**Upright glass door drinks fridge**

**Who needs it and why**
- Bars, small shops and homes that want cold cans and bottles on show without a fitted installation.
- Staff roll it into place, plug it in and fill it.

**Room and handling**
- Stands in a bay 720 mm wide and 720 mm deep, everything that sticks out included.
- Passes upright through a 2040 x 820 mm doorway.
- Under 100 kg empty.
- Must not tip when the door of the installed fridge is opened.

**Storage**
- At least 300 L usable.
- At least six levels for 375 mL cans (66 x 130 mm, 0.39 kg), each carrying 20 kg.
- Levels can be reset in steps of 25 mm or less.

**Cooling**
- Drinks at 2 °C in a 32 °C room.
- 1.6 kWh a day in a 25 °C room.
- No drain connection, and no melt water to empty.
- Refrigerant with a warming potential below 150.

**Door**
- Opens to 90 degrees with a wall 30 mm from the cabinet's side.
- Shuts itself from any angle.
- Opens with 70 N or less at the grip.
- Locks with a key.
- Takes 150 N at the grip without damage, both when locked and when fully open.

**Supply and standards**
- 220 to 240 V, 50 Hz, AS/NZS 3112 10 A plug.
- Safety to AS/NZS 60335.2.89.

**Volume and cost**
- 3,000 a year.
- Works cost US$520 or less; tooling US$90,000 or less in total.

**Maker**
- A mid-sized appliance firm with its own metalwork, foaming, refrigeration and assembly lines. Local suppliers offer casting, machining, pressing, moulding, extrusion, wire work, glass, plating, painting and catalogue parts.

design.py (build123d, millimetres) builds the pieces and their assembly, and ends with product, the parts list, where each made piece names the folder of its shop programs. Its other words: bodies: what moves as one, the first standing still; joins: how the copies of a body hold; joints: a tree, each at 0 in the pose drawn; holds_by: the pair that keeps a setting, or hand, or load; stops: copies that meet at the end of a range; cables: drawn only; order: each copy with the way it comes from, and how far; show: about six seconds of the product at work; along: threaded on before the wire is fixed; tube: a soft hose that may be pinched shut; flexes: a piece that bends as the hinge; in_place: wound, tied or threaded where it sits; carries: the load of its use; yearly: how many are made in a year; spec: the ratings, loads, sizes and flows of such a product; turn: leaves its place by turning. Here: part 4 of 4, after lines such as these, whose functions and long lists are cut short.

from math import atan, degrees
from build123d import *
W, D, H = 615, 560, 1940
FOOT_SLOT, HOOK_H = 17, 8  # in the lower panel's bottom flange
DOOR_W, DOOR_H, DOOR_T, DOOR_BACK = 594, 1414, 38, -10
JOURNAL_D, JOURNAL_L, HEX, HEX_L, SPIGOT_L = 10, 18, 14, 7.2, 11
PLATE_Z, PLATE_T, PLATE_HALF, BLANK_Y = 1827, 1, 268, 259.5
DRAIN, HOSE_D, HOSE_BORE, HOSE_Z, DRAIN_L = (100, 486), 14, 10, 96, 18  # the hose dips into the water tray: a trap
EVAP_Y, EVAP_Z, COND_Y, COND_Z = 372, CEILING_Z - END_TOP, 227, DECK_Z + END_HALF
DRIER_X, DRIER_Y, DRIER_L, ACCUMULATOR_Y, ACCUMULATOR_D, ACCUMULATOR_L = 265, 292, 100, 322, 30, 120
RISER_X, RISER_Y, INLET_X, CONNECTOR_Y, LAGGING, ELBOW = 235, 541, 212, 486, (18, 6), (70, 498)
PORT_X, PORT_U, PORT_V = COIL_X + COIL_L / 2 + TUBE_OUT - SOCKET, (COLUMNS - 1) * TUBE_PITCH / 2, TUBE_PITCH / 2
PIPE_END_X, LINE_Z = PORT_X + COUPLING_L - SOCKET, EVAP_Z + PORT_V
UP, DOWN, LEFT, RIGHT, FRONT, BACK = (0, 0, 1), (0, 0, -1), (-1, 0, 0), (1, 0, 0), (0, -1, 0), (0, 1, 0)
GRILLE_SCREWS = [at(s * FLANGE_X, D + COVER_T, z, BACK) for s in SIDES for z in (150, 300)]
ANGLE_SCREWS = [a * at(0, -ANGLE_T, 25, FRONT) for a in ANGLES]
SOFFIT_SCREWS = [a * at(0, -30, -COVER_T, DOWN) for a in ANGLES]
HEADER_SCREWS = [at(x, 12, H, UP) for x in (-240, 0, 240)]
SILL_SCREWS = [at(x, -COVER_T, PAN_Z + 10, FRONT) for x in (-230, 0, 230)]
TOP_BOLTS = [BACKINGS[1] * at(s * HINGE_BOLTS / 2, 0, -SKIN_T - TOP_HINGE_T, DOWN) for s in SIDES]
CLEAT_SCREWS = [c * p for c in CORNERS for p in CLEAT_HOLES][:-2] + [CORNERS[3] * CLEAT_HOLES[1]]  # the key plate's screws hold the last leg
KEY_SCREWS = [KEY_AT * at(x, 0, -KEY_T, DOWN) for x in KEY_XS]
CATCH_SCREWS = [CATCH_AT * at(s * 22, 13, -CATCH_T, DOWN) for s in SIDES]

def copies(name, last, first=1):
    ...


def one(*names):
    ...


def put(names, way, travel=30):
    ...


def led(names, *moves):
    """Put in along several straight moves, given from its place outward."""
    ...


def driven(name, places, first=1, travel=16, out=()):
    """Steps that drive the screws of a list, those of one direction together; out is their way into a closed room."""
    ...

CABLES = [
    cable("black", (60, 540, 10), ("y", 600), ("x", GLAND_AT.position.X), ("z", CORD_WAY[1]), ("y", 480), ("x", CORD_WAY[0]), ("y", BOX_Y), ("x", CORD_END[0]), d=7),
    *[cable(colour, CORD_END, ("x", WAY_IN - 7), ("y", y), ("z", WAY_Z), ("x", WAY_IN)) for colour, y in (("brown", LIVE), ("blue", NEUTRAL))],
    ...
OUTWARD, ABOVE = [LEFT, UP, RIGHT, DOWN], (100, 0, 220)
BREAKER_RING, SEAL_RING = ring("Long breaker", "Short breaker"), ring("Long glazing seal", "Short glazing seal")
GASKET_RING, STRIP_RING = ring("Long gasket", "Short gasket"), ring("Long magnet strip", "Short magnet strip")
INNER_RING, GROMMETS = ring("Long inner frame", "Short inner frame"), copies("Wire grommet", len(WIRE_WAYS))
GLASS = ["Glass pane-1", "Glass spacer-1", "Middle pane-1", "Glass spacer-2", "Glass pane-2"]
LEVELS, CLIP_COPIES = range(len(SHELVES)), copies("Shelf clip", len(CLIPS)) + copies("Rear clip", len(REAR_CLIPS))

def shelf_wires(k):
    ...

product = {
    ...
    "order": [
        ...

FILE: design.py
        {"group": "panel", "steps": [{"put": one("Lower panel")}, *[put(name, BACK, 65) for name in one("Weld stud", "Bonding tag", "Bonding nut")],
                                     put(one("Lock barrel", "Lock plug"), FRONT), put("Lock nut-1", BACK, 70), put("Lock cam-1", BACK, 50),
                                     put("Cam washer-1", BACK, 50), put("Cam screw-1", BACK, 50), put(one("Controller", "LED display"), FRONT, 70)]},
        led("@panel", (0, 0, -HOOK_H - 1), (0, -70, 0)), *driven("Panel screw", SILL_SCREWS),
        # Door: the torsion bar is seated in plain view, and the hinge stile slides down over it
        {"group": "top rail", "steps": [{"put": one("Top rail")}, put("Cleat-2", LEFT, 60), put("Top cleat-1", RIGHT, 60), put("Bush-2", UP)]},
        {"group": "key plate", "steps": [{"put": one("Key plate")}, put("Stop pin-1", DOWN)]},

        {"group": "door", "steps": [
            {"put": one("Bottom rail")}, put("Cleat-1", LEFT, 60), put("Bottom cleat-1", RIGHT, 60), put("Journal-1", DOWN), put("@key plate", DOWN),
            *driven("Key plate screw", KEY_SCREWS, travel=20), put("Torsion bar-1", UP, 60), put("Grip stile-1", UP, 60), put("Hinge stile-1", UP, DOOR_H),
            put("@top rail", UP, 60), *driven("Cleat screw", CLEAT_SCREWS), put("Journal-2", UP), put("Lock catch-1", DOWN), *driven("Catch screw", CATCH_SCREWS),
            *[put(seal, BACK, 40) for seal in SEAL_RING], put(GLASS, BACK, 40), put(copies("Glazing packer", 4), BACK, 40), *[put(length, BACK) for length in INNER_RING],
            put("Sensor magnet-1", UP),
            *[{"group": f"gasket {i}", "steps": [{"put": [gasket]}, put(strip, way, travel)]}
              for i, (gasket, strip, way, travel) in enumerate(zip(GASKET_RING, STRIP_RING, (UP, LEFT) * 2, (DOOR_H, DOOR_W) * 2))],
            {"group": "gasket", "steps": [{"put": ["@gasket 0"]}, *[put(f"@gasket {i}", OUTWARD[i]) for i in (1, 2, 3)]]},
            put("@gasket", BACK)]},
        led("@door", (0, 0, SPIGOT_L + 2), (0, -80, 0)), put("Top hinge-1", UP, 200), *driven("Top hinge bolt", TOP_BOLTS, travel=20), put("Spare washer-1", UP),
        # Covers
        put(copies("Header angle", 2), FRONT), *driven("Angle screw", ANGLE_SCREWS),
        {"group": "header", "steps": [{"put": one("Header")}, put("Door sensor-1", DOWN)]}, put("@header", FRONT, 100), *driven("Header screw", HEADER_SCREWS),
        *driven("Soffit screw", SOFFIT_SCREWS, travel=7, out=[(0, -50, 0)]),
        put("Rear grille-1", BACK), *driven("Grille screw", GRILLE_SCREWS), put("Mains plug-1", BACK, 80),
    ],
    "show": [
        {"light": True, "seconds": 0.5},
        {"move": {"door": 90, "inside fan": 720, "condenser fan": 720}, "seconds": 2},
        {"move": {"door": 0, "inside fan": 1440, "condenser fan": 1440}, "seconds": 2.5},
        {"move": {"lock": 90}, "seconds": 1},
    ],
    "cables": CABLES,
    "carries": [{"on": shelf_wires(k), "newtons": 250} for k in LEVELS],
    "spec": {"size": [W, 640, H], "volts": 230, "watts": 170,
             "flows": [{"of": "R600a", "bar": 10, "in": [DRIER_X, DRIER_Y + DRIER_L / 2, COND_Z - PORT_U], "out": [RISER_X, ACCUMULATOR_Y + ACCUMULATOR_L / 2, LINE_Z], "bore": 0.8},
                       {"of": "water", "bar": 0, "in": [*DRAIN, PLATE_Z + 12], "out": [DRAIN[0], DRAIN[1] - 30, HOSE_Z + 20], "bore": 6}]},
}
